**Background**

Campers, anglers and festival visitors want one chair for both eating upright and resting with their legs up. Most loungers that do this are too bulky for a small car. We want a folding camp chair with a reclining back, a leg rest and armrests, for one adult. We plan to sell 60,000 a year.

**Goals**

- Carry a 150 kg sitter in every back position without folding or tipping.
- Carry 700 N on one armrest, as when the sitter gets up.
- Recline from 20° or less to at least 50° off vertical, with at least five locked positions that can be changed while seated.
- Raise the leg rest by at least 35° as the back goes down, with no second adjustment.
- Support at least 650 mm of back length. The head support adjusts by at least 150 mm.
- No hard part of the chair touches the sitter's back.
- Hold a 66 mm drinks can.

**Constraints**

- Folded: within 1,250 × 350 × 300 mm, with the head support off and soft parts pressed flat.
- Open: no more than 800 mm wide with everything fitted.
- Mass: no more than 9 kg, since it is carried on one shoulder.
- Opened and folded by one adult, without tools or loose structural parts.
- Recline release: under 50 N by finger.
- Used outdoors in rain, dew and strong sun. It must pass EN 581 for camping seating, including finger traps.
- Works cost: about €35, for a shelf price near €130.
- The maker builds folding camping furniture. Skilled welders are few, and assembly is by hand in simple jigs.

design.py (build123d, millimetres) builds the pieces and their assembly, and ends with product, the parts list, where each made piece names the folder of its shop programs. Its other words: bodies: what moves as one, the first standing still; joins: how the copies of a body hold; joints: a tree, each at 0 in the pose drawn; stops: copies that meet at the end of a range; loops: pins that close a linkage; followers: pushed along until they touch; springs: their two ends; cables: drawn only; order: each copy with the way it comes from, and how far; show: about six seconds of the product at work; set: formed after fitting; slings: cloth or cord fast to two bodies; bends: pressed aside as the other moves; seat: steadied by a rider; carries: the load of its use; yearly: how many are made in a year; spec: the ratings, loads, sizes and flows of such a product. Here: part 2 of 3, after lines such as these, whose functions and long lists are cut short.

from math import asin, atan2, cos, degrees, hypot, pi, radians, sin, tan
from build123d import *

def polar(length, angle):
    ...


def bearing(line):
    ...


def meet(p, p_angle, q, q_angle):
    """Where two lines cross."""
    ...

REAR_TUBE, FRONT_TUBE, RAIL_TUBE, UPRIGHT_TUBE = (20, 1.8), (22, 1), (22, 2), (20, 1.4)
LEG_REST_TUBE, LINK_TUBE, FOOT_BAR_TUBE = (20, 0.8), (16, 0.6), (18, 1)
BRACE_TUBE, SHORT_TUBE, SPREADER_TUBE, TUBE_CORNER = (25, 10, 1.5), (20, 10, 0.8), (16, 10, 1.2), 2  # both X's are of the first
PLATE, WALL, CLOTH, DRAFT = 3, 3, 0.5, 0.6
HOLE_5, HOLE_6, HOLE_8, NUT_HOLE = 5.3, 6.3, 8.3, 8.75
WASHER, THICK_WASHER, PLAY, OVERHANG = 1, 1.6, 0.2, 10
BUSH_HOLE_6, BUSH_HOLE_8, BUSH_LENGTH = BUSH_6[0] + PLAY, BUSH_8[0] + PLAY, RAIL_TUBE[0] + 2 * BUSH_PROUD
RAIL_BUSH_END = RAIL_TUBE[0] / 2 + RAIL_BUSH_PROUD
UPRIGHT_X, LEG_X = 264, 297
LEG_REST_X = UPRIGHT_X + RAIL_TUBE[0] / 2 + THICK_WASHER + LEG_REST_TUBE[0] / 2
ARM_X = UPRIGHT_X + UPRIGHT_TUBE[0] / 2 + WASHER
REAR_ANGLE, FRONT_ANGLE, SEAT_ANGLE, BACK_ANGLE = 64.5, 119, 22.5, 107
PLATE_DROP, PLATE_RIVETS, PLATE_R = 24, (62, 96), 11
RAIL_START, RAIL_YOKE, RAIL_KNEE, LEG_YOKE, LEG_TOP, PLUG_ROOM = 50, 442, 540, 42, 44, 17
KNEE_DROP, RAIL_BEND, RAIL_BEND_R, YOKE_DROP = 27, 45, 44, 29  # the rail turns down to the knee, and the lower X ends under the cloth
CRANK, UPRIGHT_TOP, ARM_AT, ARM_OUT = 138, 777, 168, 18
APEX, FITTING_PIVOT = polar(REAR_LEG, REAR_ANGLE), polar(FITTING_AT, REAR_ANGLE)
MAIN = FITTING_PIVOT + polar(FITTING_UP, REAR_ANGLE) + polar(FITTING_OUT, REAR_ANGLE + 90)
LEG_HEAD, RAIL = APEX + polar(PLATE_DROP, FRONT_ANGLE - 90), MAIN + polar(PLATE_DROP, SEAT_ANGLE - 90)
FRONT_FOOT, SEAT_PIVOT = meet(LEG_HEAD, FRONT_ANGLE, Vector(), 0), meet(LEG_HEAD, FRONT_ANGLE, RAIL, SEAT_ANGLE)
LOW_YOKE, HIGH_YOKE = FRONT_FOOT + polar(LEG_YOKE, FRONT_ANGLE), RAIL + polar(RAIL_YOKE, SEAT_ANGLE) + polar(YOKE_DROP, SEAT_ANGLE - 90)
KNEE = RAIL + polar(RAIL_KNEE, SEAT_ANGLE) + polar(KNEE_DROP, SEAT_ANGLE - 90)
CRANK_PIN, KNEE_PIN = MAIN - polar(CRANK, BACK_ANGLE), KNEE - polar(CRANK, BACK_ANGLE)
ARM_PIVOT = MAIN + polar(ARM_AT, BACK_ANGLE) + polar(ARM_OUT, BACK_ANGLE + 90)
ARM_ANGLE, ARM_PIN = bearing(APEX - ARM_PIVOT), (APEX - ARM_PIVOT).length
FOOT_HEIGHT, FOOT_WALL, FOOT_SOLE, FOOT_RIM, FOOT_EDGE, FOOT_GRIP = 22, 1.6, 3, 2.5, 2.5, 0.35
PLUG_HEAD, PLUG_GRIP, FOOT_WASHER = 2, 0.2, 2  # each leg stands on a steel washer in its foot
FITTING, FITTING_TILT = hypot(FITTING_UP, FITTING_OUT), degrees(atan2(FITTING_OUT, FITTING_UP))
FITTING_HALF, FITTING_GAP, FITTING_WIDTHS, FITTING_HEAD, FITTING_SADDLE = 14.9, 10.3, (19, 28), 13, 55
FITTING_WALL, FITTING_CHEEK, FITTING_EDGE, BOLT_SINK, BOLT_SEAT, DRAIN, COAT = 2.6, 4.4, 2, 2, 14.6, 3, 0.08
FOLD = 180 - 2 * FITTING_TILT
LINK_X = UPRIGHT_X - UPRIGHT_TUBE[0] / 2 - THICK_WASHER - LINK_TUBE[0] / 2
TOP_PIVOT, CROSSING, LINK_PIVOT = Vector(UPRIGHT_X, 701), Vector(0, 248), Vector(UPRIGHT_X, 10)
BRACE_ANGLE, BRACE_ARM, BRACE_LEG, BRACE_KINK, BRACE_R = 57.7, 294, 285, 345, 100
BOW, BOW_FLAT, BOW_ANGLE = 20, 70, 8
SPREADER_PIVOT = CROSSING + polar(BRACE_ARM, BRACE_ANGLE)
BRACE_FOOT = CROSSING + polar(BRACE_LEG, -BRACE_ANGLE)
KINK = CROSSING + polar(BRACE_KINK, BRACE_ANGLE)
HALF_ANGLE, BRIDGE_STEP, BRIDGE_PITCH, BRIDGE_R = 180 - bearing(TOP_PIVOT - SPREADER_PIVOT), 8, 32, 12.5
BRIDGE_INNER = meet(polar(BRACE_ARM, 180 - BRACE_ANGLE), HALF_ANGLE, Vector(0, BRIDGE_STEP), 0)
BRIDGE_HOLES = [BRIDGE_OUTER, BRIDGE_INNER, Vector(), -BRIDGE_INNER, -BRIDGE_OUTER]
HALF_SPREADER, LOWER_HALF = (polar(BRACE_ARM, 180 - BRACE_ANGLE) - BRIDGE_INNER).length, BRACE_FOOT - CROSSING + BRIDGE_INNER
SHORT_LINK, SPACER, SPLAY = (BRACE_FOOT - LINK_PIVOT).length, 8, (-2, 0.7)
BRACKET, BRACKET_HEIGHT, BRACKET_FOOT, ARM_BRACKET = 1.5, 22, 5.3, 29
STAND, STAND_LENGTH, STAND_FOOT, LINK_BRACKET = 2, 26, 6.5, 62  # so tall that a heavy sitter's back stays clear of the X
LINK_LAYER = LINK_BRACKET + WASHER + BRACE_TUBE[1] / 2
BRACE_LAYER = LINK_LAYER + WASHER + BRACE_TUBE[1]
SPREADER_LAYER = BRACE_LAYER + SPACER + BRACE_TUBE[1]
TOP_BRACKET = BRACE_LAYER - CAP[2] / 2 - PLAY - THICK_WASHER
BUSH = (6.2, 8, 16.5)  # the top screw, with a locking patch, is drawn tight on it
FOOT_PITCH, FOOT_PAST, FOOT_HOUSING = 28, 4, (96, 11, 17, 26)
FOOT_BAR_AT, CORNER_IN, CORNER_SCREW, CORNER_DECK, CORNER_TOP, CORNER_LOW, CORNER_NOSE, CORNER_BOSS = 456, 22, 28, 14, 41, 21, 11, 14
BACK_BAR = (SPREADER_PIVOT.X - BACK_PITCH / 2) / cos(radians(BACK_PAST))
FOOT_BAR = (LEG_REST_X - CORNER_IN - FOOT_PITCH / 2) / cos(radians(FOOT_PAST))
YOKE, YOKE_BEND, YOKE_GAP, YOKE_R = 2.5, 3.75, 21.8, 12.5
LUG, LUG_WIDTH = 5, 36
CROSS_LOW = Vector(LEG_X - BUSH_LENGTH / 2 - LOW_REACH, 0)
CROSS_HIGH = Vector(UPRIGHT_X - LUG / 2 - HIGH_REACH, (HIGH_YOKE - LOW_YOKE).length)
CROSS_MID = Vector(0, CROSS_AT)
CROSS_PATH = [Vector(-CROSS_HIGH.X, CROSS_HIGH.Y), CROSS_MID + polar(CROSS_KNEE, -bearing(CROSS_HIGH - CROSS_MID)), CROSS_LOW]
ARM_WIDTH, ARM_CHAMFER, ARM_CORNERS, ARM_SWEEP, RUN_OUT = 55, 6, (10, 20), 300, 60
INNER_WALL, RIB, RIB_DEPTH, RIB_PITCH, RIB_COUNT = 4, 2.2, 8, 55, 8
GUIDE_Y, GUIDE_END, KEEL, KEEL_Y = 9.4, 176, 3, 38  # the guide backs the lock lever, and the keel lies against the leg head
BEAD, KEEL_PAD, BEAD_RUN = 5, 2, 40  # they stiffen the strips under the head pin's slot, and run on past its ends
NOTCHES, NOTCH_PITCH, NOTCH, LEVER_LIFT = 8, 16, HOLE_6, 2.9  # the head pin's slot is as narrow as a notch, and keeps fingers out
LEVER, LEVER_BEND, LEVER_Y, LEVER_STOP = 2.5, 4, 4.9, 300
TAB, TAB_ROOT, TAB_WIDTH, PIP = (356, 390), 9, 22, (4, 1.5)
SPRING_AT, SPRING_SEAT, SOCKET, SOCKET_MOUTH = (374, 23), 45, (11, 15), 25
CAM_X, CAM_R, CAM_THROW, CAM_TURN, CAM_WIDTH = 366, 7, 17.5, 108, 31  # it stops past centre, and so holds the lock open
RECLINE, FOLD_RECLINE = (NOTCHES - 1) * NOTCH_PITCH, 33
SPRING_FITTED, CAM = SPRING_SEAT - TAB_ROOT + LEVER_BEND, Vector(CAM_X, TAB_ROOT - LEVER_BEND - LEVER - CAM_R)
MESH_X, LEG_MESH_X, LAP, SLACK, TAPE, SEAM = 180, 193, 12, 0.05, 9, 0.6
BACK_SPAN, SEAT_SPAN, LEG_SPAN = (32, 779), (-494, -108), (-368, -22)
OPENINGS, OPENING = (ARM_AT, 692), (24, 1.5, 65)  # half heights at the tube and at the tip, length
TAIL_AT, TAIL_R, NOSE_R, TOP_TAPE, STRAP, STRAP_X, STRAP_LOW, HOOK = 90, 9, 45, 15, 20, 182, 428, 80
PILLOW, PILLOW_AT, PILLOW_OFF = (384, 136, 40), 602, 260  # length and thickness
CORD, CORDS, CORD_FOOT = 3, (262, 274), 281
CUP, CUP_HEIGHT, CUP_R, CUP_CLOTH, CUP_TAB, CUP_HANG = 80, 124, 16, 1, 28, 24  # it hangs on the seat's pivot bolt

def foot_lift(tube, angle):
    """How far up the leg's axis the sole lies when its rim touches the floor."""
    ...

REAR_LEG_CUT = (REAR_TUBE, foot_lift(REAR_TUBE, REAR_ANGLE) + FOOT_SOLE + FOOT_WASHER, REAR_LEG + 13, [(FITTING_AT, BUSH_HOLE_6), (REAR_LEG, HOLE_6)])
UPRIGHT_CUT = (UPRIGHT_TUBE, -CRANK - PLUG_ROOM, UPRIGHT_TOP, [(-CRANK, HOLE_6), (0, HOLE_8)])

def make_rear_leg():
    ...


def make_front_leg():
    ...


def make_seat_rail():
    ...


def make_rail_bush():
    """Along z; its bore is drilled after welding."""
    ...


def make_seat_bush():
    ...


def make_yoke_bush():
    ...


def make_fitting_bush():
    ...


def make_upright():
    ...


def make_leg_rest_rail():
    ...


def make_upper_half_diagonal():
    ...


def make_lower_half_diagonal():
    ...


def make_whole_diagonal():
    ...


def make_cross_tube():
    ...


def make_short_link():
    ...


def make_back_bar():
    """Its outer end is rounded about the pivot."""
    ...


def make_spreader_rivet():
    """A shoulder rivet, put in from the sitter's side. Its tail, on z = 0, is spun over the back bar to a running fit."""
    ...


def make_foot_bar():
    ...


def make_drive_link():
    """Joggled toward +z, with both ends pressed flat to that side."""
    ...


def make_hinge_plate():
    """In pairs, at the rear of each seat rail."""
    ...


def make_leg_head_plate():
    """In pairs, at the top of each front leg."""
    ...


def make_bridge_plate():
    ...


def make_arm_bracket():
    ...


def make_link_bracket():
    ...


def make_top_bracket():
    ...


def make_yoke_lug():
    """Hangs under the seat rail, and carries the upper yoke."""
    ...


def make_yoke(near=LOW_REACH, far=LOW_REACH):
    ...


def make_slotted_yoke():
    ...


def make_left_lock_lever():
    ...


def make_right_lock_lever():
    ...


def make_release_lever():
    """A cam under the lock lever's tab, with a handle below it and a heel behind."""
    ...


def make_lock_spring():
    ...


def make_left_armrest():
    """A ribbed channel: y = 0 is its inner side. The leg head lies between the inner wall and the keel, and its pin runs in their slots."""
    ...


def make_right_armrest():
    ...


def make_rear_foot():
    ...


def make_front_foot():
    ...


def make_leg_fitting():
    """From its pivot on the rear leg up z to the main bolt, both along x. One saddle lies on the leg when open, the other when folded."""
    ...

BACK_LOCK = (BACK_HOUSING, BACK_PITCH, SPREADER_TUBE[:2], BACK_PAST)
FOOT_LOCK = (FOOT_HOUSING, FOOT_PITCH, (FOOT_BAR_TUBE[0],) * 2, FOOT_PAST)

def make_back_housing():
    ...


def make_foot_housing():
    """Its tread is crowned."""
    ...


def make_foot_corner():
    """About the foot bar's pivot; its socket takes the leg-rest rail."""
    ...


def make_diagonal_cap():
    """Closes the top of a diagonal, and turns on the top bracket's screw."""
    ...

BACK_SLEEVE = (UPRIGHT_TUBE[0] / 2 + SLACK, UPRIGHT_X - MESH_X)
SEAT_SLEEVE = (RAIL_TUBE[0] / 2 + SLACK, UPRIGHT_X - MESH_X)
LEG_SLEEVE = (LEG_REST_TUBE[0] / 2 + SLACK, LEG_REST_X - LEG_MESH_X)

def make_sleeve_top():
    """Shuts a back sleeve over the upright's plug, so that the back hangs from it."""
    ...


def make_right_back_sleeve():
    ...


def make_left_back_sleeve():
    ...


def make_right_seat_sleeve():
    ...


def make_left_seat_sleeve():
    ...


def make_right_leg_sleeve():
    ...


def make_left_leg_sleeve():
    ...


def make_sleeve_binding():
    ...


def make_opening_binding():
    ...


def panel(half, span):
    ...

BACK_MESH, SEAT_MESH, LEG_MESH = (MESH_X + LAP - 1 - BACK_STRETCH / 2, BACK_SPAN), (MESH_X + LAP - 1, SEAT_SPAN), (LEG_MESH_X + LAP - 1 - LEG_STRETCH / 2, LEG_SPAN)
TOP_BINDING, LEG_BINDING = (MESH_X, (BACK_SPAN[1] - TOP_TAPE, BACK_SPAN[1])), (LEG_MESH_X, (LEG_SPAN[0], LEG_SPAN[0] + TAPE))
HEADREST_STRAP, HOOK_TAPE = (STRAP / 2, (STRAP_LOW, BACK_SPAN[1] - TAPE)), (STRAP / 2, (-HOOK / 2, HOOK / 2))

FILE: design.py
def seat_line():
    """The middle of the seat's cloth, as (y, z) of its piece: from its lap on the leg mesh, over the knee, to its lap on the back mesh."""
    ahead = polar(BACK_SLEEVE[0] + CLOTH / 2, BACK_ANGLE - 90)
    tail = RAIL + polar(TAIL_AT, SEAT_ANGLE) + polar(SEAT_SLEEVE[0] - CLOTH / 2, SEAT_ANGLE + 90)
    leg = KNEE + ahead + polar(LEG_SPAN[1] - LAP, BACK_ANGLE)
    points = [leg, meet(leg, BACK_ANGLE, tail, SEAT_ANGLE), tail, *(MAIN + ahead + polar(BACK_SPAN[0] + y, BACK_ANGLE) for y in (0, TAIL_R + LAP))]
    return [(p - RAIL).rotate(Axis.Z, 180 - SEAT_ANGLE) + Vector(0, SEAT_SLEEVE[0]) for p in points]


def make_back_mesh():
    return panel(*BACK_MESH)

def make_seat_mesh():
    """Its nose and tail pass between the sleeves, and are sewn to the leg rest and the back."""
    with BuildPart() as mesh:
        with BuildLine(Plane.YZ) as path:
            FilletPolyline(*[(p.X, p.Y) for p in seat_line()], radius=[r + CLOTH / 2 for r in (NOSE_R, TAIL_R, TAIL_R)])
        with BuildSketch(Plane(path.line @ 0, x_dir=(1, 0, 0), z_dir=path.line % 0)):
            Rectangle(2 * (MESH_X - 1), CLOTH)
        sweep()
        add(panel(*SEAT_MESH))
    return mesh.part


def make_leg_mesh():
    return panel(*LEG_MESH)


def make_top_binding():
    return panel(*TOP_BINDING)


def make_leg_binding():
    return panel(*LEG_BINDING)


def pillow(length, grow):
    with BuildPart() as pad:
        with BuildSketch(Plane.YZ):
            SlotOverall(PILLOW[1] + 2 * grow, PILLOW[2] + 2 * grow)
        extrude(amount=length / 2, both=True)
    return pad.part


def make_headrest_foam():
    return pillow(PILLOW[0], 0)


def make_headrest_cover():
    with BuildPart() as cover:
        add(pillow(PILLOW[0], CLOTH))
        add(pillow(PILLOW[0], 0), mode=Mode.SUBTRACT)
        with Locations((0, -PILLOW[1] / 2)):
            Box(PILLOW[0], 4 * CLOTH, PLAY, mode=Mode.SUBTRACT)  # the seam
    return cover.part


def make_headrest_end():
    return pillow(CLOTH, CLOTH)


def cup_plan(grow):
    with BuildSketch() as plan:
        RegularPolygon(CUP / 2 + grow, 6, major_radius=False, rotation=30)
        fillet(plan.vertices(), CUP_R + grow)
    return plan.sketch


def make_cup_wall():
    """Hangs by a tab on its +x side; the rim lies at z = 0."""
    with BuildPart() as cup:
        with BuildSketch():
            add(cup_plan(CUP_CLOTH))
            add(cup_plan(0), mode=Mode.SUBTRACT)
            with Locations((-CUP / 2, 0)):
                Rectangle(4 * CUP_CLOTH, SEAM, mode=Mode.SUBTRACT)  # the seam
        extrude(amount=-CUP_HEIGHT)
        with BuildSketch(Plane.YZ.offset(CUP / 2)):
            SlotCenterToCenter(2 * CUP_HANG, CUP_TAB, rotation=90)
            with Locations((0, CUP_HANG)):
                Circle(HOLE_8 / 2, mode=Mode.SUBTRACT)
        extrude(amount=CUP_CLOTH)
    return cup.part


def make_cup_base():
    with BuildPart() as base:
        with BuildSketch():
            add(cup_plan(0))
            Circle(TAPE / 2, mode=Mode.SUBTRACT)  # drain
        extrude(amount=CUP_CLOTH)
    return base.part


# Standard parts
def ring(bore, outside, length):
    with BuildPart() as piece:
        Cylinder(outside / 2, length, align=(Align.CENTER, Align.CENTER, Align.MIN))
        Hole(bore / 2)
    return piece.part


def make_rivet(d, grip):
    # Semi-tubular, rolled over to this grip without crushing the tubes; drawn solid
    r, h = 0.875 * d, 0.6 * d
    dome = (r * r + h * h) / (2 * h)
    with BuildPart() as rivet:
        with BuildSketch(Plane.XZ):
            with BuildLine():
                RadiusArc((0, h), (r, 0), dome)
                Polyline((r, 0), (d / 2, 0), (d / 2, -grip), (r, -grip))
                RadiusArc((r, -grip), (0, -grip - h), dome)
                Line((0, -grip - h), (0, h))
            make_face()
        revolve()
    return rivet.part


def make_screw(d, length, head, height, key, button=True):
    crown, rim = (0.2 * head, 0.15 * height) if button else (0.42 * head, 0.9 * height)
    with BuildPart() as screw:
        with BuildSketch(Plane.XZ):
            with BuildLine():
                Polyline((crown, height), (0, height), (0, -length), (d / 2, -length), (d / 2, 0), (head / 2, 0), (head / 2, rim))
                RadiusArc((head / 2, rim), (crown, height), -head / 2)
            make_face()
        revolve()
        with BuildSketch(Plane.XY.offset(height)):
            RegularPolygon(key / 2, 6, major_radius=False)
        extrude(amount=-0.55 * height, mode=Mode.SUBTRACT)
    return screw.part


def make_lock_nut(d, flats, height, total):
    with BuildPart() as nut:
        with BuildSketch():
            RegularPolygon(flats / 2, 6, major_radius=False)
        extrude(amount=height)
        Cylinder(0.45 * flats, total, align=(Align.CENTER, Align.CENTER, Align.MIN))
        Hole(d / 2)
    return nut.part


def make_clinch_nut():
    with BuildPart() as nut:
        Cylinder(5.5, 4, align=(Align.CENTER, Align.CENTER, Align.MIN))
        Cylinder(4.35, 0.9, align=(Align.CENTER, Align.CENTER, Align.MAX))
        Hole(3)
    return nut.part


def make_plug(tube, depth=11):
    """For a round or a flat tube. Its thin ribs are larger than the bore, and bend back in it."""
    corner = TUBE_CORNER if len(tube) == 3 else tube[0] / 2
    section = lambda inset: Circle(corner - inset) if len(tube) == 2 else RectangleRounded(tube[0] - 2 * inset, tube[1] - 2 * inset, max(corner - inset, 0.5))
    with BuildPart() as plug:
        with BuildSketch():
            section(0)
        extrude(amount=PLUG_HEAD)
        fillet(plug.faces().sort_by(Axis.Z)[-1].edges(), 1.2)
        with BuildSketch():
            section(tube[-1] + 1.2)
        extrude(amount=-depth)
        with BuildSketch(*[Plane.XY.offset(-z) for z in range(2, depth, 2)]):
            section(tube[-1] - PLUG_GRIP)
        extrude(amount=-0.8)
        with BuildSketch():
            section(tube[-1] + 2.4)
        extrude(amount=-depth, mode=Mode.SUBTRACT)
    return plug.part


# Where each copy lies, what it moves with, and how it goes in
places, bodies, order, joins, joints, loops, slings, stops = {}, {"left front leg": []}, [], [], [], [], [], []
X = (1, 0, 0)


def space(point, x=0):
    return (x, point.X, point.Y)


def way(angle):
    return space(polar(1, angle))


def side(x, point, angle):
    """A piece in a side frame: its x runs at that angle, its z across the chair."""
    return Plane(space(point, x), x_dir=way(angle), z_dir=X).location


def axle(s, x, point):
    """A fastener whose z points out of side s."""
    return Plane(space(point, s * x), x_dir=(0, 1, 0), z_dir=(s, 0, 0)).location


def along(x, point, angle):
    """A piece whose z runs at that angle in a side frame."""
    return Plane(space(point, x), x_dir=X, z_dir=way(angle)).location


def flat(frame, point, layer=0, angle=0):
    return frame * Pos(point.X, point.Y, layer) * Rot(Z=angle)


def put(piece, body, at, start=None, travel=80, steps=order, **how):
    places.setdefault(piece, []).append(at)
    copy = f"{piece}-{len(places[piece])}"
    bodies.setdefault(body, []).append(copy)
    steps.append({"put": [copy], **(how or {"from": tuple(start or at.z_axis.direction), "travel": travel})})
    return copy


def hinge(name, on, moves, at, **more):
    joints.append({"name": name, "type": "hinge", "on": on, "moves": moves, "at": tuple(at.position), "axis": tuple(at.z_axis.direction), **more})


def loop(first, second, at, **more):
    loops.append({"between": [first, second], "at": tuple(at.position), "axis": tuple(at.z_axis.direction), **more})


BACK, SEAT, LEG_REST = along(0, MAIN, BACK_ANGLE + 90), along(0, RAIL, SEAT_ANGLE - 90), along(0, KNEE, BACK_ANGLE + 90)
CROSS = along(0, LOW_YOKE, bearing(HIGH_YOKE - LOW_YOKE) + 90)
BEHIND, FLIP, PLUGGED = way(BACK_ANGLE + 90), Rot(180, 0, 0), Pos(-OVERHANG, 0) * Rot(0, -90, 90)
SIDES = {-1: "left", 1: "right"}
RAIL_R, POST_R, BUSH_END = RAIL_TUBE[0] / 2, UPRIGHT_TUBE[0] / 2, BUSH_LENGTH / 2
RIVETS = {"Plate rivet": (5, 26), "Leg head rivet": (5, 28), "Hinge rivet": (6, 28), "Housing rivet": (5, 17), "Release rivet": (5, ARM_WIDTH), "Fitting rivet": (6, 28.4), "Knee rivet": (6, 44),
          "Link rivet": (6, 23.2), "Yoke rivet": (6, 26.8), "Lug rivet": (6, 7.8), "Cross rivet": (6, 21.4), "Bridge rivet": (6, 18.4)}
RINGS = {"Washer 6": (6.4, 12, WASHER), "Washer 8": (8.4, 16, WASHER), "Thick washer": (6.4, 12, THICK_WASHER),
         "Spreader spacer": (8.4, 14, SPACER), "Link spacer": (6.4, 12, SPACER), "Yoke spacer": (6.4, 12, 11), "Main spacer": (8.4, 16, 4), "Seat spacer": (8.4, 16, 8)}
LOCKED, RELEASED = {"fold": 0, "back give": 0, "foot give": 0}, {"left release": CAM_TURN, "right release": CAM_TURN}
FOLDING = {"lifted": True, "after": {**RELEASED, "recline": FOLD_RECLINE, "back lock": 40, "foot lock": 30, "back give": 0, "foot give": 0}}

def side_frame(s):
    """Legs, seat rail, upright, leg-rest rail and drive link, with their sleeves."""
    n, out, inward = SIDES[s], (s, 0, 0), (-s, 0, 0)
    front, rear, fitting, seat, post, top, rest, link = (f"{n} {b}" for b in ("front leg", "rear leg", "fitting", "seat rail", "upright", "top", "leg rest", "link"))
    pivot = lambda point: side(s * LEG_X, point, 0)

    def bush(piece, body, tube, x, point, steps=order):
        joins.append([put(piece, body, axle(s, x, point), steps=steps), tube, "stake"])

    def foot(end, body, tube, size, point, angle, steps=order):
        sole, below = along(s * LEG_X, point + polar(foot_lift(size, angle), angle), angle), way(angle + 180)
        put(f"{end} foot washer", body, sole * Pos(Z=FOOT_SOLE), below, steps=steps)
        joins.append([put(f"{end} foot", body, sole, below, steps=steps), tube, "press"])

    leg = put("Front leg", front, side(s * LEG_X, FRONT_FOOT, FRONT_ANGLE), out)
    bush("Seat bush", front, leg, LEG_X, SEAT_PIVOT)
    bush("Yoke bush", front, leg, LEG_X, LOW_YOKE)
    foot("Front", front, leg, FRONT_TUBE, FRONT_FOOT, FRONT_ANGLE)
    joins.append([put("Thin-wall plug 22", front, along(s * LEG_X, LEG_HEAD - polar(LEG_TOP, FRONT_ANGLE), FRONT_ANGLE)), leg, "press"])
    for k in (-1, 1):
        put("Leg head plate", front, side(s * LEG_X + k * (RAIL_R + PLATE / 2), APEX, FRONT_ANGLE + 180) * FLIP, (k, 0, 0))
    for u in PLATE_RIVETS:
        put("Leg head rivet", front, axle(s, LEG_X + RAIL_R + PLATE, LEG_HEAD - polar(u, FRONT_ANGLE)))
    for x in (LEG_X - RAIL_R, LEG_X + POST_R):
        put("Washer 6", front, axle(s, x, APEX), (0, 0, 1))
    rears = []
    leg = put("Rear leg", rear, side(s * LEG_X, Vector(), REAR_ANGLE), steps=rears)
    bush("Fitting bush", rear, leg, LEG_X, FITTING_PIVOT, rears)
    foot("Rear", rear, leg, REAR_TUBE, Vector(), REAR_ANGLE, rears)
    joins.append([put("Short plug 20", rear, along(s * LEG_X, polar(REAR_LEG_CUT[2], REAR_ANGLE), REAR_ANGLE), steps=rears), leg, "press"])
    order.extend([{"group": rear, "steps": rears}, {"put": [f"@{rear}"], "from": way(REAR_ANGLE + 90), "travel": 80}])
    saddle = put("Leg fitting", fitting, along(s * LEG_X, FITTING_PIVOT, REAR_ANGLE + FITTING_TILT) * Rot(Z=90 - 90 * s), way(REAR_ANGLE + 45))
    put("Fitting rivet", fitting, axle(s, LEG_X + RIVETS["Fitting rivet"][1] / 2, FITTING_PIVOT))
    if s < 0:
        stops.extend({"joint": "fold", "at": at, "between": [saddle, leg]} for at in (0, FOLD))

    rails = []
    rail = put("Seat rail", seat, side(s * UPRIGHT_X, RAIL, SEAT_ANGLE), steps=rails)
    joins.append([put("Yoke lug", seat, side(s * UPRIGHT_X, HIGH_YOKE, SEAT_ANGLE), way(SEAT_ANGLE - 90), steps=rails), rail, "weld"])  # MIG, both sides
    joins.append([put("Rail bush", seat, axle(s, UPRIGHT_X, SEAT_PIVOT), steps=rails), rail, "weld"])  # TIG, round both ends
    joins.append([put("Plug 22", seat, along(s * UPRIGHT_X, KNEE + polar(PLUG_ROOM, SEAT_ANGLE - RAIL_BEND), SEAT_ANGLE - RAIL_BEND), steps=rails), rail, "press"])
    joins.append([put("Short plug 22", seat, along(s * UPRIGHT_X, RAIL + polar(RAIL_START, SEAT_ANGLE), SEAT_ANGLE + 180), steps=rails), rail, "press"])
    put(f"{n.title()} seat sleeve", seat, SEAT * Pos(s * UPRIGHT_X, 0), steps=rails, along=rail)
    for k in (-1, 1):
        put("Hinge plate", seat, side(s * UPRIGHT_X + k * (RAIL_R + PLATE / 2), MAIN, SEAT_ANGLE), (k, 0, 0), steps=rails)
    for u in PLATE_RIVETS:
        put("Hinge rivet", seat, axle(s, UPRIGHT_X + RAIL_R + PLATE, RAIL + polar(u, SEAT_ANGLE)), steps=rails)
    put("Seat spacer", front, axle(s, UPRIGHT_X + RAIL_BUSH_END, SEAT_PIVOT), inward)
    put("Main spacer", seat, axle(s, UPRIGHT_X + RAIL_R + PLATE, MAIN), inward)
    order.extend([{"group": seat, "steps": rails}, {"put": [f"@{seat}"], "from": inward, "travel": 80}])
    head = LEG_X + BUSH_END
    if s < 0:
        cup = along(s * (head + CUP / 2 + CUP_CLOTH), SEAT_PIVOT - polar(CUP_HANG, SEAT_ANGLE + 90), SEAT_ANGLE + 90)
        joins.append([put("Cup wall", front, cup, out), put("Cup base", front, cup * Pos(Z=-CUP_HEIGHT), way(SEAT_ANGLE - 90)), "sew"])
        head += CUP_CLOTH
    # Both pivot bolts' nuts are run up to a running fit, where their inserts keep them
    put("Steel washer", front, axle(s, head, SEAT_PIVOT))
    put("Pivot bolt", front, axle(s, head + THICK_WASHER, SEAT_PIVOT), travel=100)
    put("Lock nut M8", front, axle(s, UPRIGHT_X - RAIL_BUSH_END, SEAT_PIVOT) * FLIP, travel=20)

    posts = []
    tube = put("Upright", post, side(s * UPRIGHT_X, MAIN, BACK_ANGLE), steps=posts)
    for bracket, y, layer, turn in (("Arm bracket", ARM_AT, ARM_BRACKET, 0), ("Link bracket", LINK_PIVOT.Y, LINK_BRACKET, 90)):
        joins.append([put(bracket, post, BACK * Pos(s * UPRIGHT_X, y, layer) * FLIP * Rot(Z=turn), BEHIND, steps=posts), tube, "weld"])  # MIG
    web, tops = BACK * Pos(s * UPRIGHT_X, TOP_PIVOT.Y, TOP_BRACKET) * FLIP * Rot(Z=90), []
    bracket = put("Top bracket", top, web, steps=tops)
    joins.extend([[put("Clinch nut", top, web * Pos(Z=STAND), steps=tops), bracket, "press"], [bracket, tube, "weld"]])
    posts.extend([{"group": top, "steps": tops}, {"put": [f"@{top}"], "from": BEHIND, "travel": 80}])
    # Half-way through the fold the back X is narrower than the seat: the uprights lean and spring inward by up to 2 degrees, and come straight again
    hinge(f"{n} splay", post, top, BACK * Pos(s * UPRIGHT_X, ARM_AT), flexes=tube, range=sorted(-s * a for a in SPLAY), **FOLDING)
    for y, angle in ((UPRIGHT_TOP, BACK_ANGLE), (UPRIGHT_CUT[1], BACK_ANGLE + 180)):
        joins.append([put("Plug 20", post, along(s * UPRIGHT_X, MAIN + polar(y, BACK_ANGLE), angle), steps=posts), tube, "press"])
    cloth = put(f"{n.title()} back sleeve", top, BACK * Pos(s * UPRIGHT_X, 0), steps=posts, along=tube)
    for y in OPENINGS:
        joins.append([put("Opening binding", top, BACK * Pos(s * UPRIGHT_X, y) * Rot(Z=90 - 90 * s), BEHIND, steps=posts), cloth, "sew"])
    for y in (BACK_SPAN[0] + TAPE / 2, BACK_SPAN[1] - TAPE / 2):
        joins.append([put("Sleeve binding", top, BACK * Pos(s * UPRIGHT_X, y) * Rot(Z=90 - 90 * s), steps=posts, along=tube), cloth, "sew"])
    joins.append([put("Sleeve top", top, BACK * Pos(s * UPRIGHT_X, BACK_SPAN[1] + CLOTH / 2) * Rot(Z=90 - 90 * s), BEHIND, steps=posts), cloth, "sew"])
    for x in (UPRIGHT_X - RAIL_R, UPRIGHT_X + POST_R):
        put("Washer 8", seat, axle(s, x, MAIN), (0, 0, 1))
    order.extend([{"group": post, "steps": posts}, {"put": [f"@{post}"], "from": BEHIND, "travel": 150}])
    put("Pivot bolt", seat, axle(s, LEG_X + FITTING_HALF - BOLT_SINK, MAIN), travel=100)
    put("Lock nut M8", seat, axle(s, UPRIGHT_X - RAIL_R - PLATE, MAIN) * FLIP, travel=20)

    rests = []
    tube = put("Leg-rest rail", rest, side(s * LEG_REST_X, KNEE, BACK_ANGLE), steps=rests)
    joins.append([put("Thin-wall plug 20", rest, along(s * LEG_REST_X, KNEE + polar(PLUG_ROOM, BACK_ANGLE), BACK_ANGLE), steps=rests), tube, "press"])
    put(f"{n.title()} leg sleeve", rest, LEG_REST * Pos(s * LEG_REST_X, 0), steps=rests, along=tube)
    corner, end = LEG_REST * Pos(s * (LEG_REST_X - CORNER_IN), -FOOT_BAR_AT), rest if s < 0 else "foot bar end"
    put("Foot corner", end, corner * Rot(0, 90 - 90 * s, 0), way(BACK_ANGLE + 180), steps=rests)
    put("Corner screw", end, corner * Pos(s * CORNER_IN, CORNER_SCREW, FOOT_HOUSING[3] / 2 + 0.5), steps=rests)
    put("Lock nut M6", end, corner * Pos(s * CORNER_IN, CORNER_SCREW, -FOOT_HOUSING[3] / 2 - 0.5) * FLIP, steps=rests)
    put("Thick washer", seat, axle(s, UPRIGHT_X + RAIL_R, KNEE))
    order.extend([{"group": rest, "steps": rests}, {"put": [f"@{rest}"], "from": out, "travel": 150}])
    put("Knee rivet", seat, axle(s, LEG_REST_X + POST_R + PLAY, KNEE))
    ends = ((post, UPRIGHT_X, CRANK_PIN), (rest, LEG_REST_X, KNEE_PIN))
    for body, x, point in ends:
        put("Thick washer", body, axle(s, x - POST_R - THICK_WASHER, point), inward, 10)
    put("Drive link", link, side(s * LINK_X, CRANK_PIN, bearing(KNEE_PIN - CRANK_PIN)) * Rot(90 - 90 * s, 0, 0), inward, 150)
    for body, x, point in ends:
        put("Link rivet", body, axle(s, x + POST_R + PLAY, point))

    # Hinges without a range turn only as far as the fold and the recline take them
    hinge(f"{n} legs", front, rear, pivot(APEX))
    hinge("fold" if s < 0 else "right fitting", rear, fitting, pivot(FITTING_PIVOT))
    hinge(f"{n} seat", front, seat, pivot(SEAT_PIVOT))
    hinge(f"{n} back", seat, post, side(s * UPRIGHT_X, MAIN, 0))
    hinge(f"{n} knee", seat, rest, pivot(KNEE))
    hinge(f"{n} crank", post, link, side(s * UPRIGHT_X, CRANK_PIN, 0))
    loop(fitting, seat, pivot(MAIN))
    loop(link, rest, pivot(KNEE_PIN))


def armrest(s):
    """The armrest slides on the leg head's pin, and a sprung lever drops a notch over that pin. A cam lifts the lever, and keeps it up for folding."""
    n, name = SIDES[s], "recline" if s < 0 else "right recline"
    arm, lever, release, pin, post = (f"{n} {b}" for b in ("arm", "lever", "cam", "pin", "upright"))
    frame = along(s * ARM_X, ARM_PIVOT, ARM_ANGLE + 90) * Rot(Z=90)
    seat = frame * Pos(SPRING_AT[0], -s * SPRING_AT[1], TAB_ROOT - LEVER_BEND)
    cam_pivot = ARM_PIVOT + CAM.rotate(Axis.Z, ARM_ANGLE)
    cam_place = side(s * (ARM_X + (INNER_WALL + KEEL_Y - KEEL / 2) / 2), cam_pivot, ARM_ANGLE)
    steps, below = [], way(ARM_ANGLE - 90)
    shell = put(f"{n.title()} armrest", arm, frame, steps=steps)
    spring = put("Lock spring", lever, seat, below, steps=steps)
    blade = put(f"{n.title()} lock lever", lever, frame, below, steps=steps)
    cam = put("Release lever", release, cam_place, below, steps=steps)
    put("Release rivet", arm, axle(s, ARM_X + ARM_WIDTH, cam_pivot), steps=steps)
    put("Washer 8", post, axle(s, ARM_X - WASHER, ARM_PIVOT), travel=20)
    order.extend([{"group": arm, "steps": steps}, {"put": [f"@{arm}"], "from": way(ARM_ANGLE + 90), "travel": 100}])
    # A spanner holds each nut under the armrest, and the screw is run into it to a running fit
    for piece, nut, body, head, point, pad in (("Pivot bolt", "Lock nut M8", post, UPRIGHT_X - POST_R, ARM_PIVOT, 0), ("Head pin", "Lock nut M6", pin, ARM_X, APEX, KEEL_PAD)):
        put(nut, body, axle(s, ARM_X + KEEL_Y + KEEL / 2 + pad + 1.5 * PLAY, point), below, 30)
        screw = put(piece, body, axle(s, head, point) * FLIP)
    hinge(f"{n} head", f"{n} front leg", pin, side(s * LEG_X, APEX, 0))
    joints.append({"name": name, "type": "slide", "on": pin, "moves": arm, "at": space(APEX, s * LEG_X), "axis": way(ARM_ANGLE + 180), "range": [0, RECLINE],
                   "after": LOCKED, "holds_by": [blade, screw]})
    hinge(f"{n} lock", arm, lever, side(s * (ARM_X + LEVER_Y), ARM_PIVOT, 0), range=[0, LEVER_LIFT])
    hinge(f"{n} release", arm, release, cam_place, range=[0, CAM_TURN], holds_by=[cam, blade])
    # The notches are square: the cam lifts the lever, and the pin can't; it only rides on the pin once let down between two notches
    followers.append({"joint": f"{n} lock", "between": [blade, cam, screw], "toward": -1})
    loop(arm, post, side(s * ARM_X, ARM_PIVOT, 0))
    stops.extend({"joint": name, "at": at, "between": [shell, screw]} for at in (0, RECLINE))
    stops.extend([*({"joint": f"{n} release", "at": at, "between": [cam, shell]} for at in (0, CAM_TURN)), {"joint": f"{n} lock", "at": LEVER_LIFT, "between": [blade, shell]}])
    springs.append({"copy": spring, "from": [lever, tuple(seat.position)], "to": [arm, tuple((seat * Pos(Z=SPRING_FITTED)).position)]})


def lower_cross():
    """Each tube runs from a front foot to the far seat rail. The yokes swivel as the X's plane turns."""
    layer = (BRACE_TUBE[1] + WASHER) / 2
    ends = lambda s: (("low", "Yoke", CROSS_LOW, LOW_YOKE, "front leg", s), ("high", "Slotted yoke", CROSS_HIGH, HIGH_YOKE, "seat rail", -s))
    steps = []
    put("Washer 6", "left cross", flat(CROSS, CROSS_MID, -WASHER / 2), steps=steps)
    for s, n in SIDES.items():
        at = CROSS * Pos(Z=s * layer) * Rot(0, 90 - 90 * s, 0)
        tube = put("Cross tube", f"{n} cross", at, steps=steps)
        end = flat(at, CROSS_PATH[0], 0, bearing(CROSS_MID - CROSS_PATH[0]))
        joins.append([put("Flat plug 25", f"{n} cross", end * PLUGGED, steps=steps), tube, "press"])
    put("Cross rivet", "left cross", flat(CROSS, CROSS_MID, RIVETS["Cross rivet"][1] / 2), steps=steps)
    for s, n in SIDES.items():
        for level, yoke, point, swivel, holder, tube in ends(s):
            x, rivet = (LEG_X - BUSH_END, "Yoke rivet") if level == "low" else (UPRIGHT_X - LUG / 2, "Lug rivet")
            put(yoke, f"{n} {level} yoke", CROSS * Pos(s * x, point.Y) * Rot(0, -90 * s, 0), (-s, 0, 0))
            put(rivet, f"{n} {holder}", axle(s, x - YOKE + RIVETS[rivet][1], swivel))
    order.extend([{"group": "lower X", "steps": steps}, {"put": ["@lower X"], "from": tuple(-CROSS.y_axis.direction), "travel": 60}])
    pins = {}
    for s, n in SIDES.items():
        for level, yoke, point, swivel, holder, tube in ends(s):
            pins[n, level] = pin = CROSS * Pos(s * point.X, point.Y)
            put("Yoke spacer", f"{SIDES[tube]} cross", pin * Pos(Z=-tube * BRACE_TUBE[1] / 2 - layer), (-s, 0, 0), 20)
            put("Yoke rivet", f"{SIDES[tube]} cross", pin * Pos(Z=YOKE_GAP / 2 + YOKE))
    hinge("left low swivel", "left front leg", "left low yoke", side(-LEG_X, LOW_YOKE, 0))
    hinge("left cross foot", "left low yoke", "left cross", pins["left", "low"])
    hinge("lower crossing", "left cross", "right cross", flat(CROSS, CROSS_MID))
    hinge("right cross foot", "right cross", "right low yoke", pins["right", "low"])
    hinge("right low swivel", "right low yoke", "right front leg", side(LEG_X, LOW_YOKE, 0))
    for s, n in SIDES.items():
        hinge(f"{n} high swivel", f"{n} seat rail", f"{n} high yoke", side(s * UPRIGHT_X, HIGH_YOKE, 0))
        for z in (-YOKE_GAP / 2, YOKE_GAP / 2):
            loop(f"{n} high yoke", f"{SIDES[-s]} cross", pins[n, "high"] * Pos(Z=z), type="slot", along=X)

def back_cross():
    """The split diagonal passes the whole one by its bridge; the short links swing down as the X grows taller."""
    steps, half = [], BRACE_TUBE[1] / 2
    layer = lambda point, z, angle=0: flat(BACK, point, BRACE_LAYER + z, angle)
    put("Bridge plate", "split diagonal", layer(CROSSING, BOW - half - WASHER - PLATE / 2), steps=steps)
    for hole in BRIDGE_HOLES:
        put("Washer 6", "split diagonal", layer(CROSSING + hole, BOW - half - WASHER), steps=steps)
    put("Whole diagonal", "whole diagonal", layer(Vector(), 0), steps=steps)
    put("Upper half diagonal", "split diagonal", layer(CROSSING + BRIDGE_INNER, 0, HALF_ANGLE), steps=steps)
    put("Lower half diagonal", "split diagonal", layer(CROSSING - BRIDGE_INNER, 0, bearing(LOWER_HALF)), steps=steps)
    for hole in BRIDGE_HOLES:
        put("Washer 6", "split diagonal", layer(CROSSING + hole, BOW + half), steps=steps)
    put("Bridge plate", "split diagonal", layer(CROSSING, BOW + half + WASHER + PLATE / 2), steps=steps)
    for hole in BRIDGE_HOLES:
        put("Bridge rivet", "split diagonal", layer(CROSSING + hole, BOW + RIVETS["Bridge rivet"][1] / 2), steps=steps)
    feet = {-1: ("Whole diagonal-1", BRACE_ANGLE), 1: ("Lower half diagonal-1", bearing(-LOWER_HALF))}
    tops = {-1: ("split diagonal", HALF_ANGLE), 1: ("whole diagonal", bearing(TOP_PIVOT - KINK))}
    for s, n in SIDES.items():
        top, foot, eye = (Vector(s * p.X, p.Y) for p in (TOP_PIVOT, BRACE_FOOT, LINK_PIVOT))
        cap, link = layer(top, 0, tops[s][1]), flat(BACK, eye, LINK_LAYER, bearing(foot - eye))
        put("Diagonal cap", tops[s][0], cap, cap.x_axis.direction, steps=steps)
        put("Washer 6", tops[-s][0], layer(foot, -half - WASHER), way(BACK_ANGLE - 90), steps=steps)
        tube = put("Short link", f"{n} short link", link, way(BACK_ANGLE - 90), steps=steps)
        joins.extend([put("Flat plug 20", f"{n} short link", end * PLUGGED, steps=steps), tube, "press"] for end in (link, link * Pos(SHORT_LINK, 0) * Rot(Z=180)))
        joins.append([put("Flat plug 25", tops[-s][0], layer(foot, 0, feet[s][1]) * PLUGGED, steps=steps), feet[s][0], "press"])
        put("Cross rivet", tops[-s][0], layer(foot, half + PLAY), steps=steps)
        put("Top washer", f"{n} top", flat(BACK, top, TOP_BRACKET))
        put("Washer 6", f"{n} upright", flat(BACK, eye, LINK_BRACKET))
        hinge(f"{n} short link", f"{n} upright", f"{n} short link", link)
        loop(f"{n} short link", tops[-s][0], layer(foot, -half))
    order.extend([{"group": "back X", "steps": steps}, {"put": ["@back X"], "from": BEHIND, "travel": 80}])
    for s, n in SIDES.items():
        top, eye = (Vector(s * p.X, p.Y) for p in (TOP_PIVOT, LINK_PIVOT))
        put("Pivot bush", f"{n} top", flat(BACK, top, TOP_BRACKET + THICK_WASHER))
        put("Top washer", f"{n} top", flat(BACK, top, TOP_BRACKET + THICK_WASHER + BUSH[2]))
        put("Top screw", f"{n} top", flat(BACK, top, TOP_BRACKET + 2 * THICK_WASHER + BUSH[2]))
        put("Link spacer", f"{n} upright", flat(BACK, eye, LINK_LAYER + half + PLAY))
        put("Link screw", f"{n} upright", flat(BACK, eye, LINK_LAYER + half + PLAY + SPACER), travel=100)
        put("Lock nut M6", f"{n} upright", flat(BACK, eye, -POST_R) * FLIP, travel=15)
        put("Spreader spacer", "split diagonal" if s < 0 else "back bar end", layer(Vector(s * SPREADER_PIVOT.X, SPREADER_PIVOT.Y), half))
    hinge("back X top", "left top", "split diagonal", layer(Vector(-TOP_PIVOT.X, TOP_PIVOT.Y), 0))
    hinge("back crossing", "split diagonal", "whole diagonal", layer(CROSSING, BOW))
    loop("whole diagonal", "right top", layer(TOP_PIVOT, 0))


def spreader(n, frame, span, lock, bar, holders, rivets, head, spring, root, rivets_from=None):
    """Two bars and a housing, pushed down past centre against the cloth's pull. The outer rivets turn freely, in the bar as in what carries it."""
    size, pitch, _, past = lock
    drop, steps = bar * sin(radians(past)), []
    put(f"{n.title()} housing", f"{n} housing", frame * Pos(0, -drop), steps=steps)
    for s in SIDES:
        put(f"{n.title()} bar", f"{n} {SIDES[s]} bar", frame * Pos(s * pitch / 2, -drop) * Rot(Z=90 - s * (90 - past)), -frame.y_axis.direction, steps=steps)
        put(rivets[0], f"{n} housing", frame * Pos(s * pitch / 2, -drop, size[3] / 2), steps=steps)
    order.extend([{"group": f"{n} spreader", "steps": steps}, {"put": [f"@{n} spreader"], "from": tuple(frame.y_axis.direction), "travel": 50}])
    for s, body in ((-1, f"{n} left rivet"), (1, f"{n} bar end")):
        put(rivets[1], body, frame * Pos(s * span, 0, head), rivets_from, 40 if rivets_from else 80)
    # Only the rivets turn all round: the bars swing from the housing's lips up to the fold
    hinge(f"{n} swing", holders[0], f"{n} left rivet", frame * Pos(-span, 0), after={**LOCKED, "recline": 0, f"{n} left toggle": 0})
    hinge(f"{n} lock", f"{n} left rivet", f"{n} left bar", frame * Pos(-span, 0), after={**LOCKED, "recline": 0, f"{n} left toggle": 0})
    hinge(f"{n} left toggle", f"{n} left bar", f"{n} housing", frame * Pos(-pitch / 2, -drop))
    hinge(f"{n} right toggle", f"{n} housing", f"{n} right bar", frame * Pos(pitch / 2, -drop))
    give = degrees(2 * bar * (1 - cos(radians(past))) / abs((frame.position - root.position).dot(frame.y_axis.direction)))
    hinge(f"{n} give", holders[1], f"{n} bar end", root, flexes=spring, range=[0, give], after={"recline": 0, **{k: 0 for k in LOCKED if k != f"{n} give"}})
    loop(f"{n} right bar", f"{n} bar end", frame * Pos(span, 0))


def cloth():
    """The mesh panels and their bindings are sewn to the sleeves of both sides, and fold between them with what lies in the middle."""
    panels = (("seat", SEAT, SEAT_SLEEVE, "seat rail", "left seat rail", SEAT_ANGLE, None), ("back", BACK, BACK_SLEEVE, "top", "split diagonal", BACK_ANGLE, "Top binding"),
              ("leg", LEG_REST, LEG_SLEEVE, "leg rest", "foot housing", BACK_ANGLE + 180, "Leg binding"))
    for name, frame, (r, _), holder, middle, angle, binding in panels:
        sewn = [put(f"{name.title()} mesh", middle, frame * Pos(Z=-r), way(angle), 800)]
        if binding:
            sewn.append(put(binding, middle, frame * Pos(Z=CLOTH - r)))
            joins.append([*sewn, "sew"])
        joins.extend([copy, f"{n.title()} {name} sleeve-1", "sew"] for copy in sewn for n in SIDES.values())
        slings.extend([copy, f"left {holder}", f"right {holder}"] for copy in sewn)
    joins.extend(["Seat mesh-1", mesh, "sew"] for mesh in ("Back mesh-1", "Leg mesh-1"))
    for s, n in SIDES.items():
        for x in CORDS:
            ends = [LEG_REST * Pos(s * x, LEG_SPAN[0], -LEG_SLEEVE[0] / 2), LEG_REST * Pos(s * CORD_FOOT, CORNER_TOP - FOOT_BAR_AT, -LEG_SLEEVE[0])]
            run = tuple((ends[1].position - ends[0].position).normalized())
            cables.append({"d": CORD, "finish": "black rubber", "through": [[f"{n} leg rest", tuple(end.position), run] for end in ends]})


def headrest():
    """Two patches of hook tape stick it to the straps of loop tape at any height, and is pulled off for folding."""
    face, ahead, steps = BACK * Pos(Z=-BACK_SLEEVE[0] - 2 * CLOTH), way(BACK_ANGLE - 90), []
    pad = face * Pos(0, PILLOW_AT, -2 * CLOTH - PILLOW[2] / 2)
    cover = put("Headrest cover", "headrest", pad, steps=steps)
    put("Headrest foam", "headrest", pad, X, PILLOW[0], steps)
    for s, n in SIDES.items():
        joins.append([put("Headrest strap", f"{n} top", face * Pos(s * STRAP_X, 0), ahead), f"{n.title()} back sleeve-1", "sew"])
        joins.append([put("Hook tape", "headrest", face * Pos(s * STRAP_X, PILLOW_AT, -CLOTH), steps=steps), cover, "sew"])
        joins.append([put("Headrest end", "headrest", pad * Pos(s * (PILLOW[0] + CLOTH) / 2, 0), (s, 0, 0), steps=steps), cover, "sew"])
    order.extend([{"group": "headrest", "steps": steps}, {"put": ["@headrest"], "from": ahead, "travel": 80}])
    joints.append({"name": "headrest", "type": "slide", "on": "left top", "moves": "headrest", "at": tuple(pad.position), "axis": way(BACK_ANGLE), "range": [0, PILLOW_OFF], "loose": True,
                   "holds_by": ["Hook tape-1", "Headrest strap-1"]})


springs, followers, cables = [], [], []
side_frame(-1)
side_frame(1)
lower_cross()
cloth()
headrest()
back_cross()
spreader("back", BACK * Pos(0, SPREADER_PIVOT.Y, SPREADER_LAYER), SPREADER_PIVOT.X, BACK_LOCK, BACK_BAR, ("split diagonal", "whole diagonal"),
         ("Housing rivet", "Spreader rivet"), SPREADER_TUBE[1] / 2 + PLAY, "Whole diagonal-1", flat(BACK, CROSSING, BRACE_LAYER + BOW) * FLIP, way(BACK_ANGLE - 90))
spreader("foot", LEG_REST * Pos(0, -FOOT_BAR_AT), LEG_REST_X - CORNER_IN, FOOT_LOCK, FOOT_BAR, ("left leg rest", "right leg rest"),
         ("Plate rivet", "Plate rivet"), FOOT_HOUSING[3] / 2, "Leg-rest rail-2", LEG_REST * Pos(LEG_REST_X, LEG_SPAN[0]))
armrest(-1)
armrest(1)
PUSHERS = {
    "Back mesh-1": "Hinge plate-1, Hinge plate-2, Hinge plate-3, Hinge plate-4, Leg fitting-1, Leg fitting-2, Rear leg-2, Left armrest-1, Right armrest-1, Left lock lever-1, Right lock lever-1, "
                   "Upright-1, Upright-2, Link screw-1, Link screw-2",
    "Seat mesh-1": "Front leg-2, Rear leg-2, Fitting bush-2, Fitting rivet-2, Leg fitting-2, Upright-2, Link bracket-2",
    "Leg mesh-1": "Drive link-1, Drive link-2, Seat rail-1, Seat rail-2", "Leg binding-1": "Drive link-1, Drive link-2", "Top binding-1": "Upright-2",
    "Left back sleeve-1": "Hinge plate-2, Left armrest-1, Plug 20-1", "Sleeve binding-1": "Hinge plate-2", "Sleeve binding-2": "Plug 20-1", "Sleeve top-1": "Plug 20-1",
    "Right back sleeve-1": "Hinge plate-3, Right armrest-1, Plug 20-3", "Sleeve binding-3": "Hinge plate-3", "Sleeve binding-4": "Plug 20-3", "Sleeve top-2": "Plug 20-3",
    "Left leg sleeve-1": "Foot bar-1, Foot housing-1, Plate rivet-1", "Right leg sleeve-1": "Foot bar-2, Foot housing-1, Plate rivet-1, Plate rivet-2"}
bends = [[cloth, copy] for cloth, pushers in PUSHERS.items() for copy in pushers.split(", ")]
next(j for j in joints if j["name"] == "fold").update(range=[0, FOLD], **FOLDING)

if __name__ == "__main__":
    def copies(name, piece):
        return [at * piece for at in places[name]]

    assembly = Compound(children=[
        *copies("Front leg", make_front_leg()),  # Front leg
        *copies("Rear leg", make_rear_leg()),  # Rear leg
        *copies("Seat rail", make_seat_rail()),  # Seat rail
        *copies("Upright", make_upright()),  # Upright
        *copies("Rail bush", make_rail_bush()),  # Rail bush
        *copies("Seat bush", make_seat_bush()),  # Seat bush
        *copies("Yoke bush", make_yoke_bush()),  # Yoke bush
        *copies("Fitting bush", make_fitting_bush()),  # Fitting bush
        *copies("Hinge plate", make_hinge_plate()),  # Hinge plate
        *copies("Leg head plate", make_leg_head_plate()),  # Leg head plate
        *copies("Left lock lever", make_left_lock_lever()),  # Left lock lever
        *copies("Right lock lever", make_right_lock_lever()),  # Right lock lever
        *copies("Leg-rest rail", make_leg_rest_rail()),  # Leg-rest rail
        *copies("Drive link", make_drive_link()),  # Drive link
        *copies("Whole diagonal", make_whole_diagonal()),  # Whole diagonal
        *copies("Upper half diagonal", make_upper_half_diagonal()),  # Upper half diagonal
        *copies("Lower half diagonal", make_lower_half_diagonal()),  # Lower half diagonal
        *copies("Short link", make_short_link()),  # Short link
        *copies("Cross tube", make_cross_tube()),  # Cross tube
        *copies("Back bar", make_back_bar()),  # Back bar
        *copies("Spreader rivet", make_spreader_rivet()),  # Spreader rivet
        *copies("Foot bar", make_foot_bar()),  # Foot bar
        *copies("Bridge plate", make_bridge_plate()),  # Bridge plate
        *copies("Arm bracket", make_arm_bracket()),  # Arm bracket
        *copies("Link bracket", make_link_bracket()),  # Link bracket
        *copies("Top bracket", make_top_bracket()),  # Top bracket
        *copies("Yoke lug", make_yoke_lug()),  # Yoke lug
        *copies("Yoke", make_yoke()),  # Yoke
        *copies("Slotted yoke", make_slotted_yoke()),  # Slotted yoke
        *copies("Leg fitting", make_leg_fitting()),  # Leg fitting
        *copies("Back housing", make_back_housing()),  # Back housing
        *copies("Foot housing", make_foot_housing()),  # Foot housing
        *copies("Foot corner", make_foot_corner()),  # Foot corner
        *copies("Diagonal cap", make_diagonal_cap()),  # Diagonal cap
        *copies("Release lever", make_release_lever()),  # Release lever
        *copies("Left armrest", make_left_armrest()),  # Left armrest
        *copies("Right armrest", make_right_armrest()),  # Right armrest
        *copies("Front foot", make_front_foot()),  # Front foot
        *copies("Rear foot", make_rear_foot()),  # Rear foot
        *copies("Lock spring", make_lock_spring()),  # Lock spring
        *copies("Left back sleeve", make_left_back_sleeve()),  # Left back sleeve
        *copies("Left seat sleeve", make_left_seat_sleeve()),  # Left seat sleeve
        *copies("Left leg sleeve", make_left_leg_sleeve()),  # Left leg sleeve
        *copies("Right back sleeve", make_right_back_sleeve()),  # Right back sleeve
        *copies("Right seat sleeve", make_right_seat_sleeve()),  # Right seat sleeve
        *copies("Right leg sleeve", make_right_leg_sleeve()),  # Right leg sleeve
        *copies("Leg binding", make_leg_binding()),  # Leg binding
        *copies("Cup wall", make_cup_wall()),  # Cup wall
        *copies("Cup base", make_cup_base()),  # Cup base
        *copies("Sleeve binding", make_sleeve_binding()),  # Sleeve binding
        *copies("Sleeve top", make_sleeve_top()),  # Sleeve top
        *copies("Opening binding", make_opening_binding()),  # Opening binding
        *copies("Top binding", make_top_binding()),  # Top binding
        *copies("Headrest cover", make_headrest_cover()),  # Headrest cover
        *copies("Headrest end", make_headrest_end()),  # Headrest end
        *copies("Seat mesh", make_seat_mesh()),  # Seat mesh
        *copies("Back mesh", make_back_mesh()),  # Back mesh
        *copies("Leg mesh", make_leg_mesh()),  # Leg mesh
        *copies("Headrest foam", make_headrest_foam()),  # Headrest foam
        *copies("Headrest strap", panel(*HEADREST_STRAP)),  # Headrest strap
        *copies("Hook tape", panel(*HOOK_TAPE)),  # Hook tape
        *copies("Plate rivet", make_rivet(*RIVETS["Plate rivet"])),  # Plate rivet
        *copies("Leg head rivet", make_rivet(*RIVETS["Leg head rivet"])),  # Leg head rivet
        *copies("Hinge rivet", make_rivet(*RIVETS["Hinge rivet"])),  # Hinge rivet
        *copies("Fitting rivet", make_rivet(*RIVETS["Fitting rivet"])),  # Fitting rivet
        *copies("Knee rivet", make_rivet(*RIVETS["Knee rivet"])),  # Knee rivet
        *copies("Link rivet", make_rivet(*RIVETS["Link rivet"])),  # Link rivet
        *copies("Yoke rivet", make_rivet(*RIVETS["Yoke rivet"])),  # Yoke rivet
        *copies("Lug rivet", make_rivet(*RIVETS["Lug rivet"])),  # Lug rivet
        *copies("Release rivet", make_rivet(*RIVETS["Release rivet"])),  # Release rivet
        *copies("Cross rivet", make_rivet(*RIVETS["Cross rivet"])),  # Cross rivet
        *copies("Bridge rivet", make_rivet(*RIVETS["Bridge rivet"])),  # Bridge rivet
        *copies("Housing rivet", make_rivet(*RIVETS["Housing rivet"])),  # Housing rivet
        *copies("Washer 6", ring(*RINGS["Washer 6"])),  # Washer 6
        *copies("Washer 8", ring(*RINGS["Washer 8"])),  # Washer 8
        *copies("Thick washer", ring(*RINGS["Thick washer"])),  # Thick washer
        *copies("Spreader spacer", ring(*RINGS["Spreader spacer"])),  # Spreader spacer
        *copies("Link spacer", ring(*RINGS["Link spacer"])),  # Link spacer
        *copies("Yoke spacer", ring(*RINGS["Yoke spacer"])),  # Yoke spacer
        *copies("Main spacer", ring(*RINGS["Main spacer"])),  # Main spacer
        *copies("Seat spacer", ring(*RINGS["Seat spacer"])),  # Seat spacer
        *copies("Plug 20", make_plug(UPRIGHT_TUBE)),  # Plug 20
        *copies("Thin-wall plug 20", make_plug(LEG_REST_TUBE)),  # Thin-wall plug 20
        *copies("Plug 22", make_plug(RAIL_TUBE)),  # Plug 22
        *copies("Thin-wall plug 22", make_plug(FRONT_TUBE)),  # Thin-wall plug 22
        *copies("Short plug 20", make_plug(REAR_TUBE, 8)),  # Short plug 20
        *copies("Short plug 22", make_plug(RAIL_TUBE, 8)),  # Short plug 22
        *copies("Flat plug 20", make_plug(SHORT_TUBE, 6)),  # Flat plug 20
        *copies("Flat plug 25", make_plug(BRACE_TUBE, 6)),  # Flat plug 25
        *copies("Pivot bolt", make_screw(8, 70, 14, 4.4, 5)),  # Pivot bolt
        *copies("Head pin", make_screw(6, 50, 10.5, 3.3, 4)),  # Head pin
        *copies("Lock nut M8", make_lock_nut(8, 13, 6.8, 9.2)),  # Lock nut M8
        *copies("Steel washer", ring(8.4, 16, THICK_WASHER)),  # Steel washer
        *copies("Top washer", ring(6.4, 12, THICK_WASHER)),  # Top washer
        *copies("Front foot washer", ring(7.4, FRONT_TUBE[0], FOOT_WASHER)),  # Front foot washer
        *copies("Rear foot washer", ring(10.5, REAR_TUBE[0], FOOT_WASHER)),  # Rear foot washer
        *copies("Corner screw", make_screw(6, 35, 10.5, 3.3, 4)),  # Corner screw
        *copies("Top screw", make_screw(6, 30, 10.5, 3.3, 4)),  # Top screw
        *copies("Pivot bush", ring(*BUSH)),  # Pivot bush
        *copies("Link screw", make_screw(6, 100, 10, 6, 5, button=False)),  # Link screw
        *copies("Lock nut M6", make_lock_nut(6, 10, 5.2, 7)),  # Lock nut M6
        *copies("Clinch nut", make_clinch_nut()),  # Clinch nut
    ])

FRAME, NYLON, GREY, DARK, BLACK = "#39424e paint", "#484c56 plastic", "#838c99 fabric", "#35343b fabric", "black zinc flake"
BUSHES = ["Seat bush", "Yoke bush", "Fitting bush"]

MADE = {
    ("structural steel S355", FRAME): ["Drive link"],
    ("high-strength steel 500 MPa", FRAME): ["Front leg", "Rear leg", "Seat rail", "Upright", "Hinge plate", "Leg head plate", "Left lock lever", "Right lock lever", "Leg-rest rail", "Whole diagonal",
                                       "Upper half diagonal", "Lower half diagonal", "Cross tube", "Back bar", "Foot bar", "Bridge plate", "Yoke", "Slotted yoke", "Yoke lug"],
    ("mild steel S235", FRAME): ["Short link", "Rail bush", "Arm bracket", "Link bracket", "Top bracket"],
    ("mild steel S235", "zinc steel"): BUSHES,
    ("cold-heading steel C10C", BLACK): ["Spreader rivet"],
    ("PA6-GF30", NYLON): ["Leg fitting", "Back housing", "Foot housing", "Foot corner", "Diagonal cap", "Release lever"],
    ("PP-GF30", "#666c7b plastic"): ["Left armrest", "Right armrest"],
    ("TPE", "#39424e rubber"): ["Front foot", "Rear foot"],
    ("stainless steel 304", "stainless steel"): ["Lock spring"],
    ("fabric", GREY): [*[f"{n} {part} sleeve" for n in ("Left", "Right") for part in ("back", "seat", "leg")], "Sleeve top", "Leg binding", "Cup wall", "Cup base"],
    ("fabric", "#77828e fabric"): ["Sleeve binding", "Opening binding"],
    ("fabric", DARK): ["Top binding", "Headrest cover", "Headrest end", "Seat mesh"],
    ("fabric", "#a8a8b8 clear"): ["Back mesh", "Leg mesh"],
    ("foam", "grey foam"): ["Headrest foam"],
}
# Only the plugs' ribs flex
PLUGS = {"Plug 20": "20 x 1.4", "Thin-wall plug 20": "20 x 0.8", "Plug 22": "22 x 2", "Thin-wall plug 22": "22 x 1", "Short plug 20": "20 x 1.8, short", "Short plug 22": "22 x 2, short",
         "Flat plug 20": "20 x 10 x 0.8", "Flat plug 25": "25 x 10 x 1.5"}
BOUGHT = {
    **{name: {"bought": f"RIVET {d}x{grip}", "finish": BLACK} for name, (d, grip) in RIVETS.items()},
    **{name: {"bought": f"nylon {name.split()[-1] if 'spacer' in name else 'washer'} {a} x {b} x {c}", "material": "PA6", "finish": NYLON} for name, (a, b, c) in RINGS.items()},
    **{name: {"bought": f"ribbed plug for tube {size}", "material": "polyethylene", "finish": NYLON, "grams": 1.5, "flexible": True} for name, size in PLUGS.items()},
    "Pivot bolt": {"bought": "ISO7380 M8x70", "finish": BLACK}, "Lock nut M8": {"bought": "ISO7040 M8", "finish": BLACK}, "Steel washer": {"bought": "ISO7089 M8", "finish": BLACK},
    "Head pin": {"bought": "ISO7380 M6x50", "finish": BLACK}, "Corner screw": {"bought": "ISO7380 M6x35", "finish": BLACK}, "Top screw": {"bought": "ISO7380 M6x30", "finish": BLACK},
    "Pivot bush": {"bought": "steel spacer 6.2 x 8 x 16.5", "material": "zinc steel", "finish": "zinc steel"},
    "Link screw": {"bought": "ISO4762 M6x100", "finish": "zinc steel"}, "Lock nut M6": {"bought": "ISO7040 M6", "finish": BLACK},
    "Clinch nut": {"bought": "CLINCH M6", "finish": "zinc steel"}, "Top washer": {"bought": "ISO7089 M6", "finish": BLACK}, "Rear foot washer": {"bought": "ISO7089 M10", "finish": "zinc steel"},
    "Front foot washer": {"bought": "large washer 7.4 x 22 x 2", "material": "zinc steel", "finish": "zinc steel"},
    "Headrest strap": {"bought": "sew-on loop tape, 20 wide", "material": "fabric", "finish": DARK}, "Hook tape": {"bought": "sew-on hook tape, 20 wide", "material": "fabric", "finish": DARK},
}
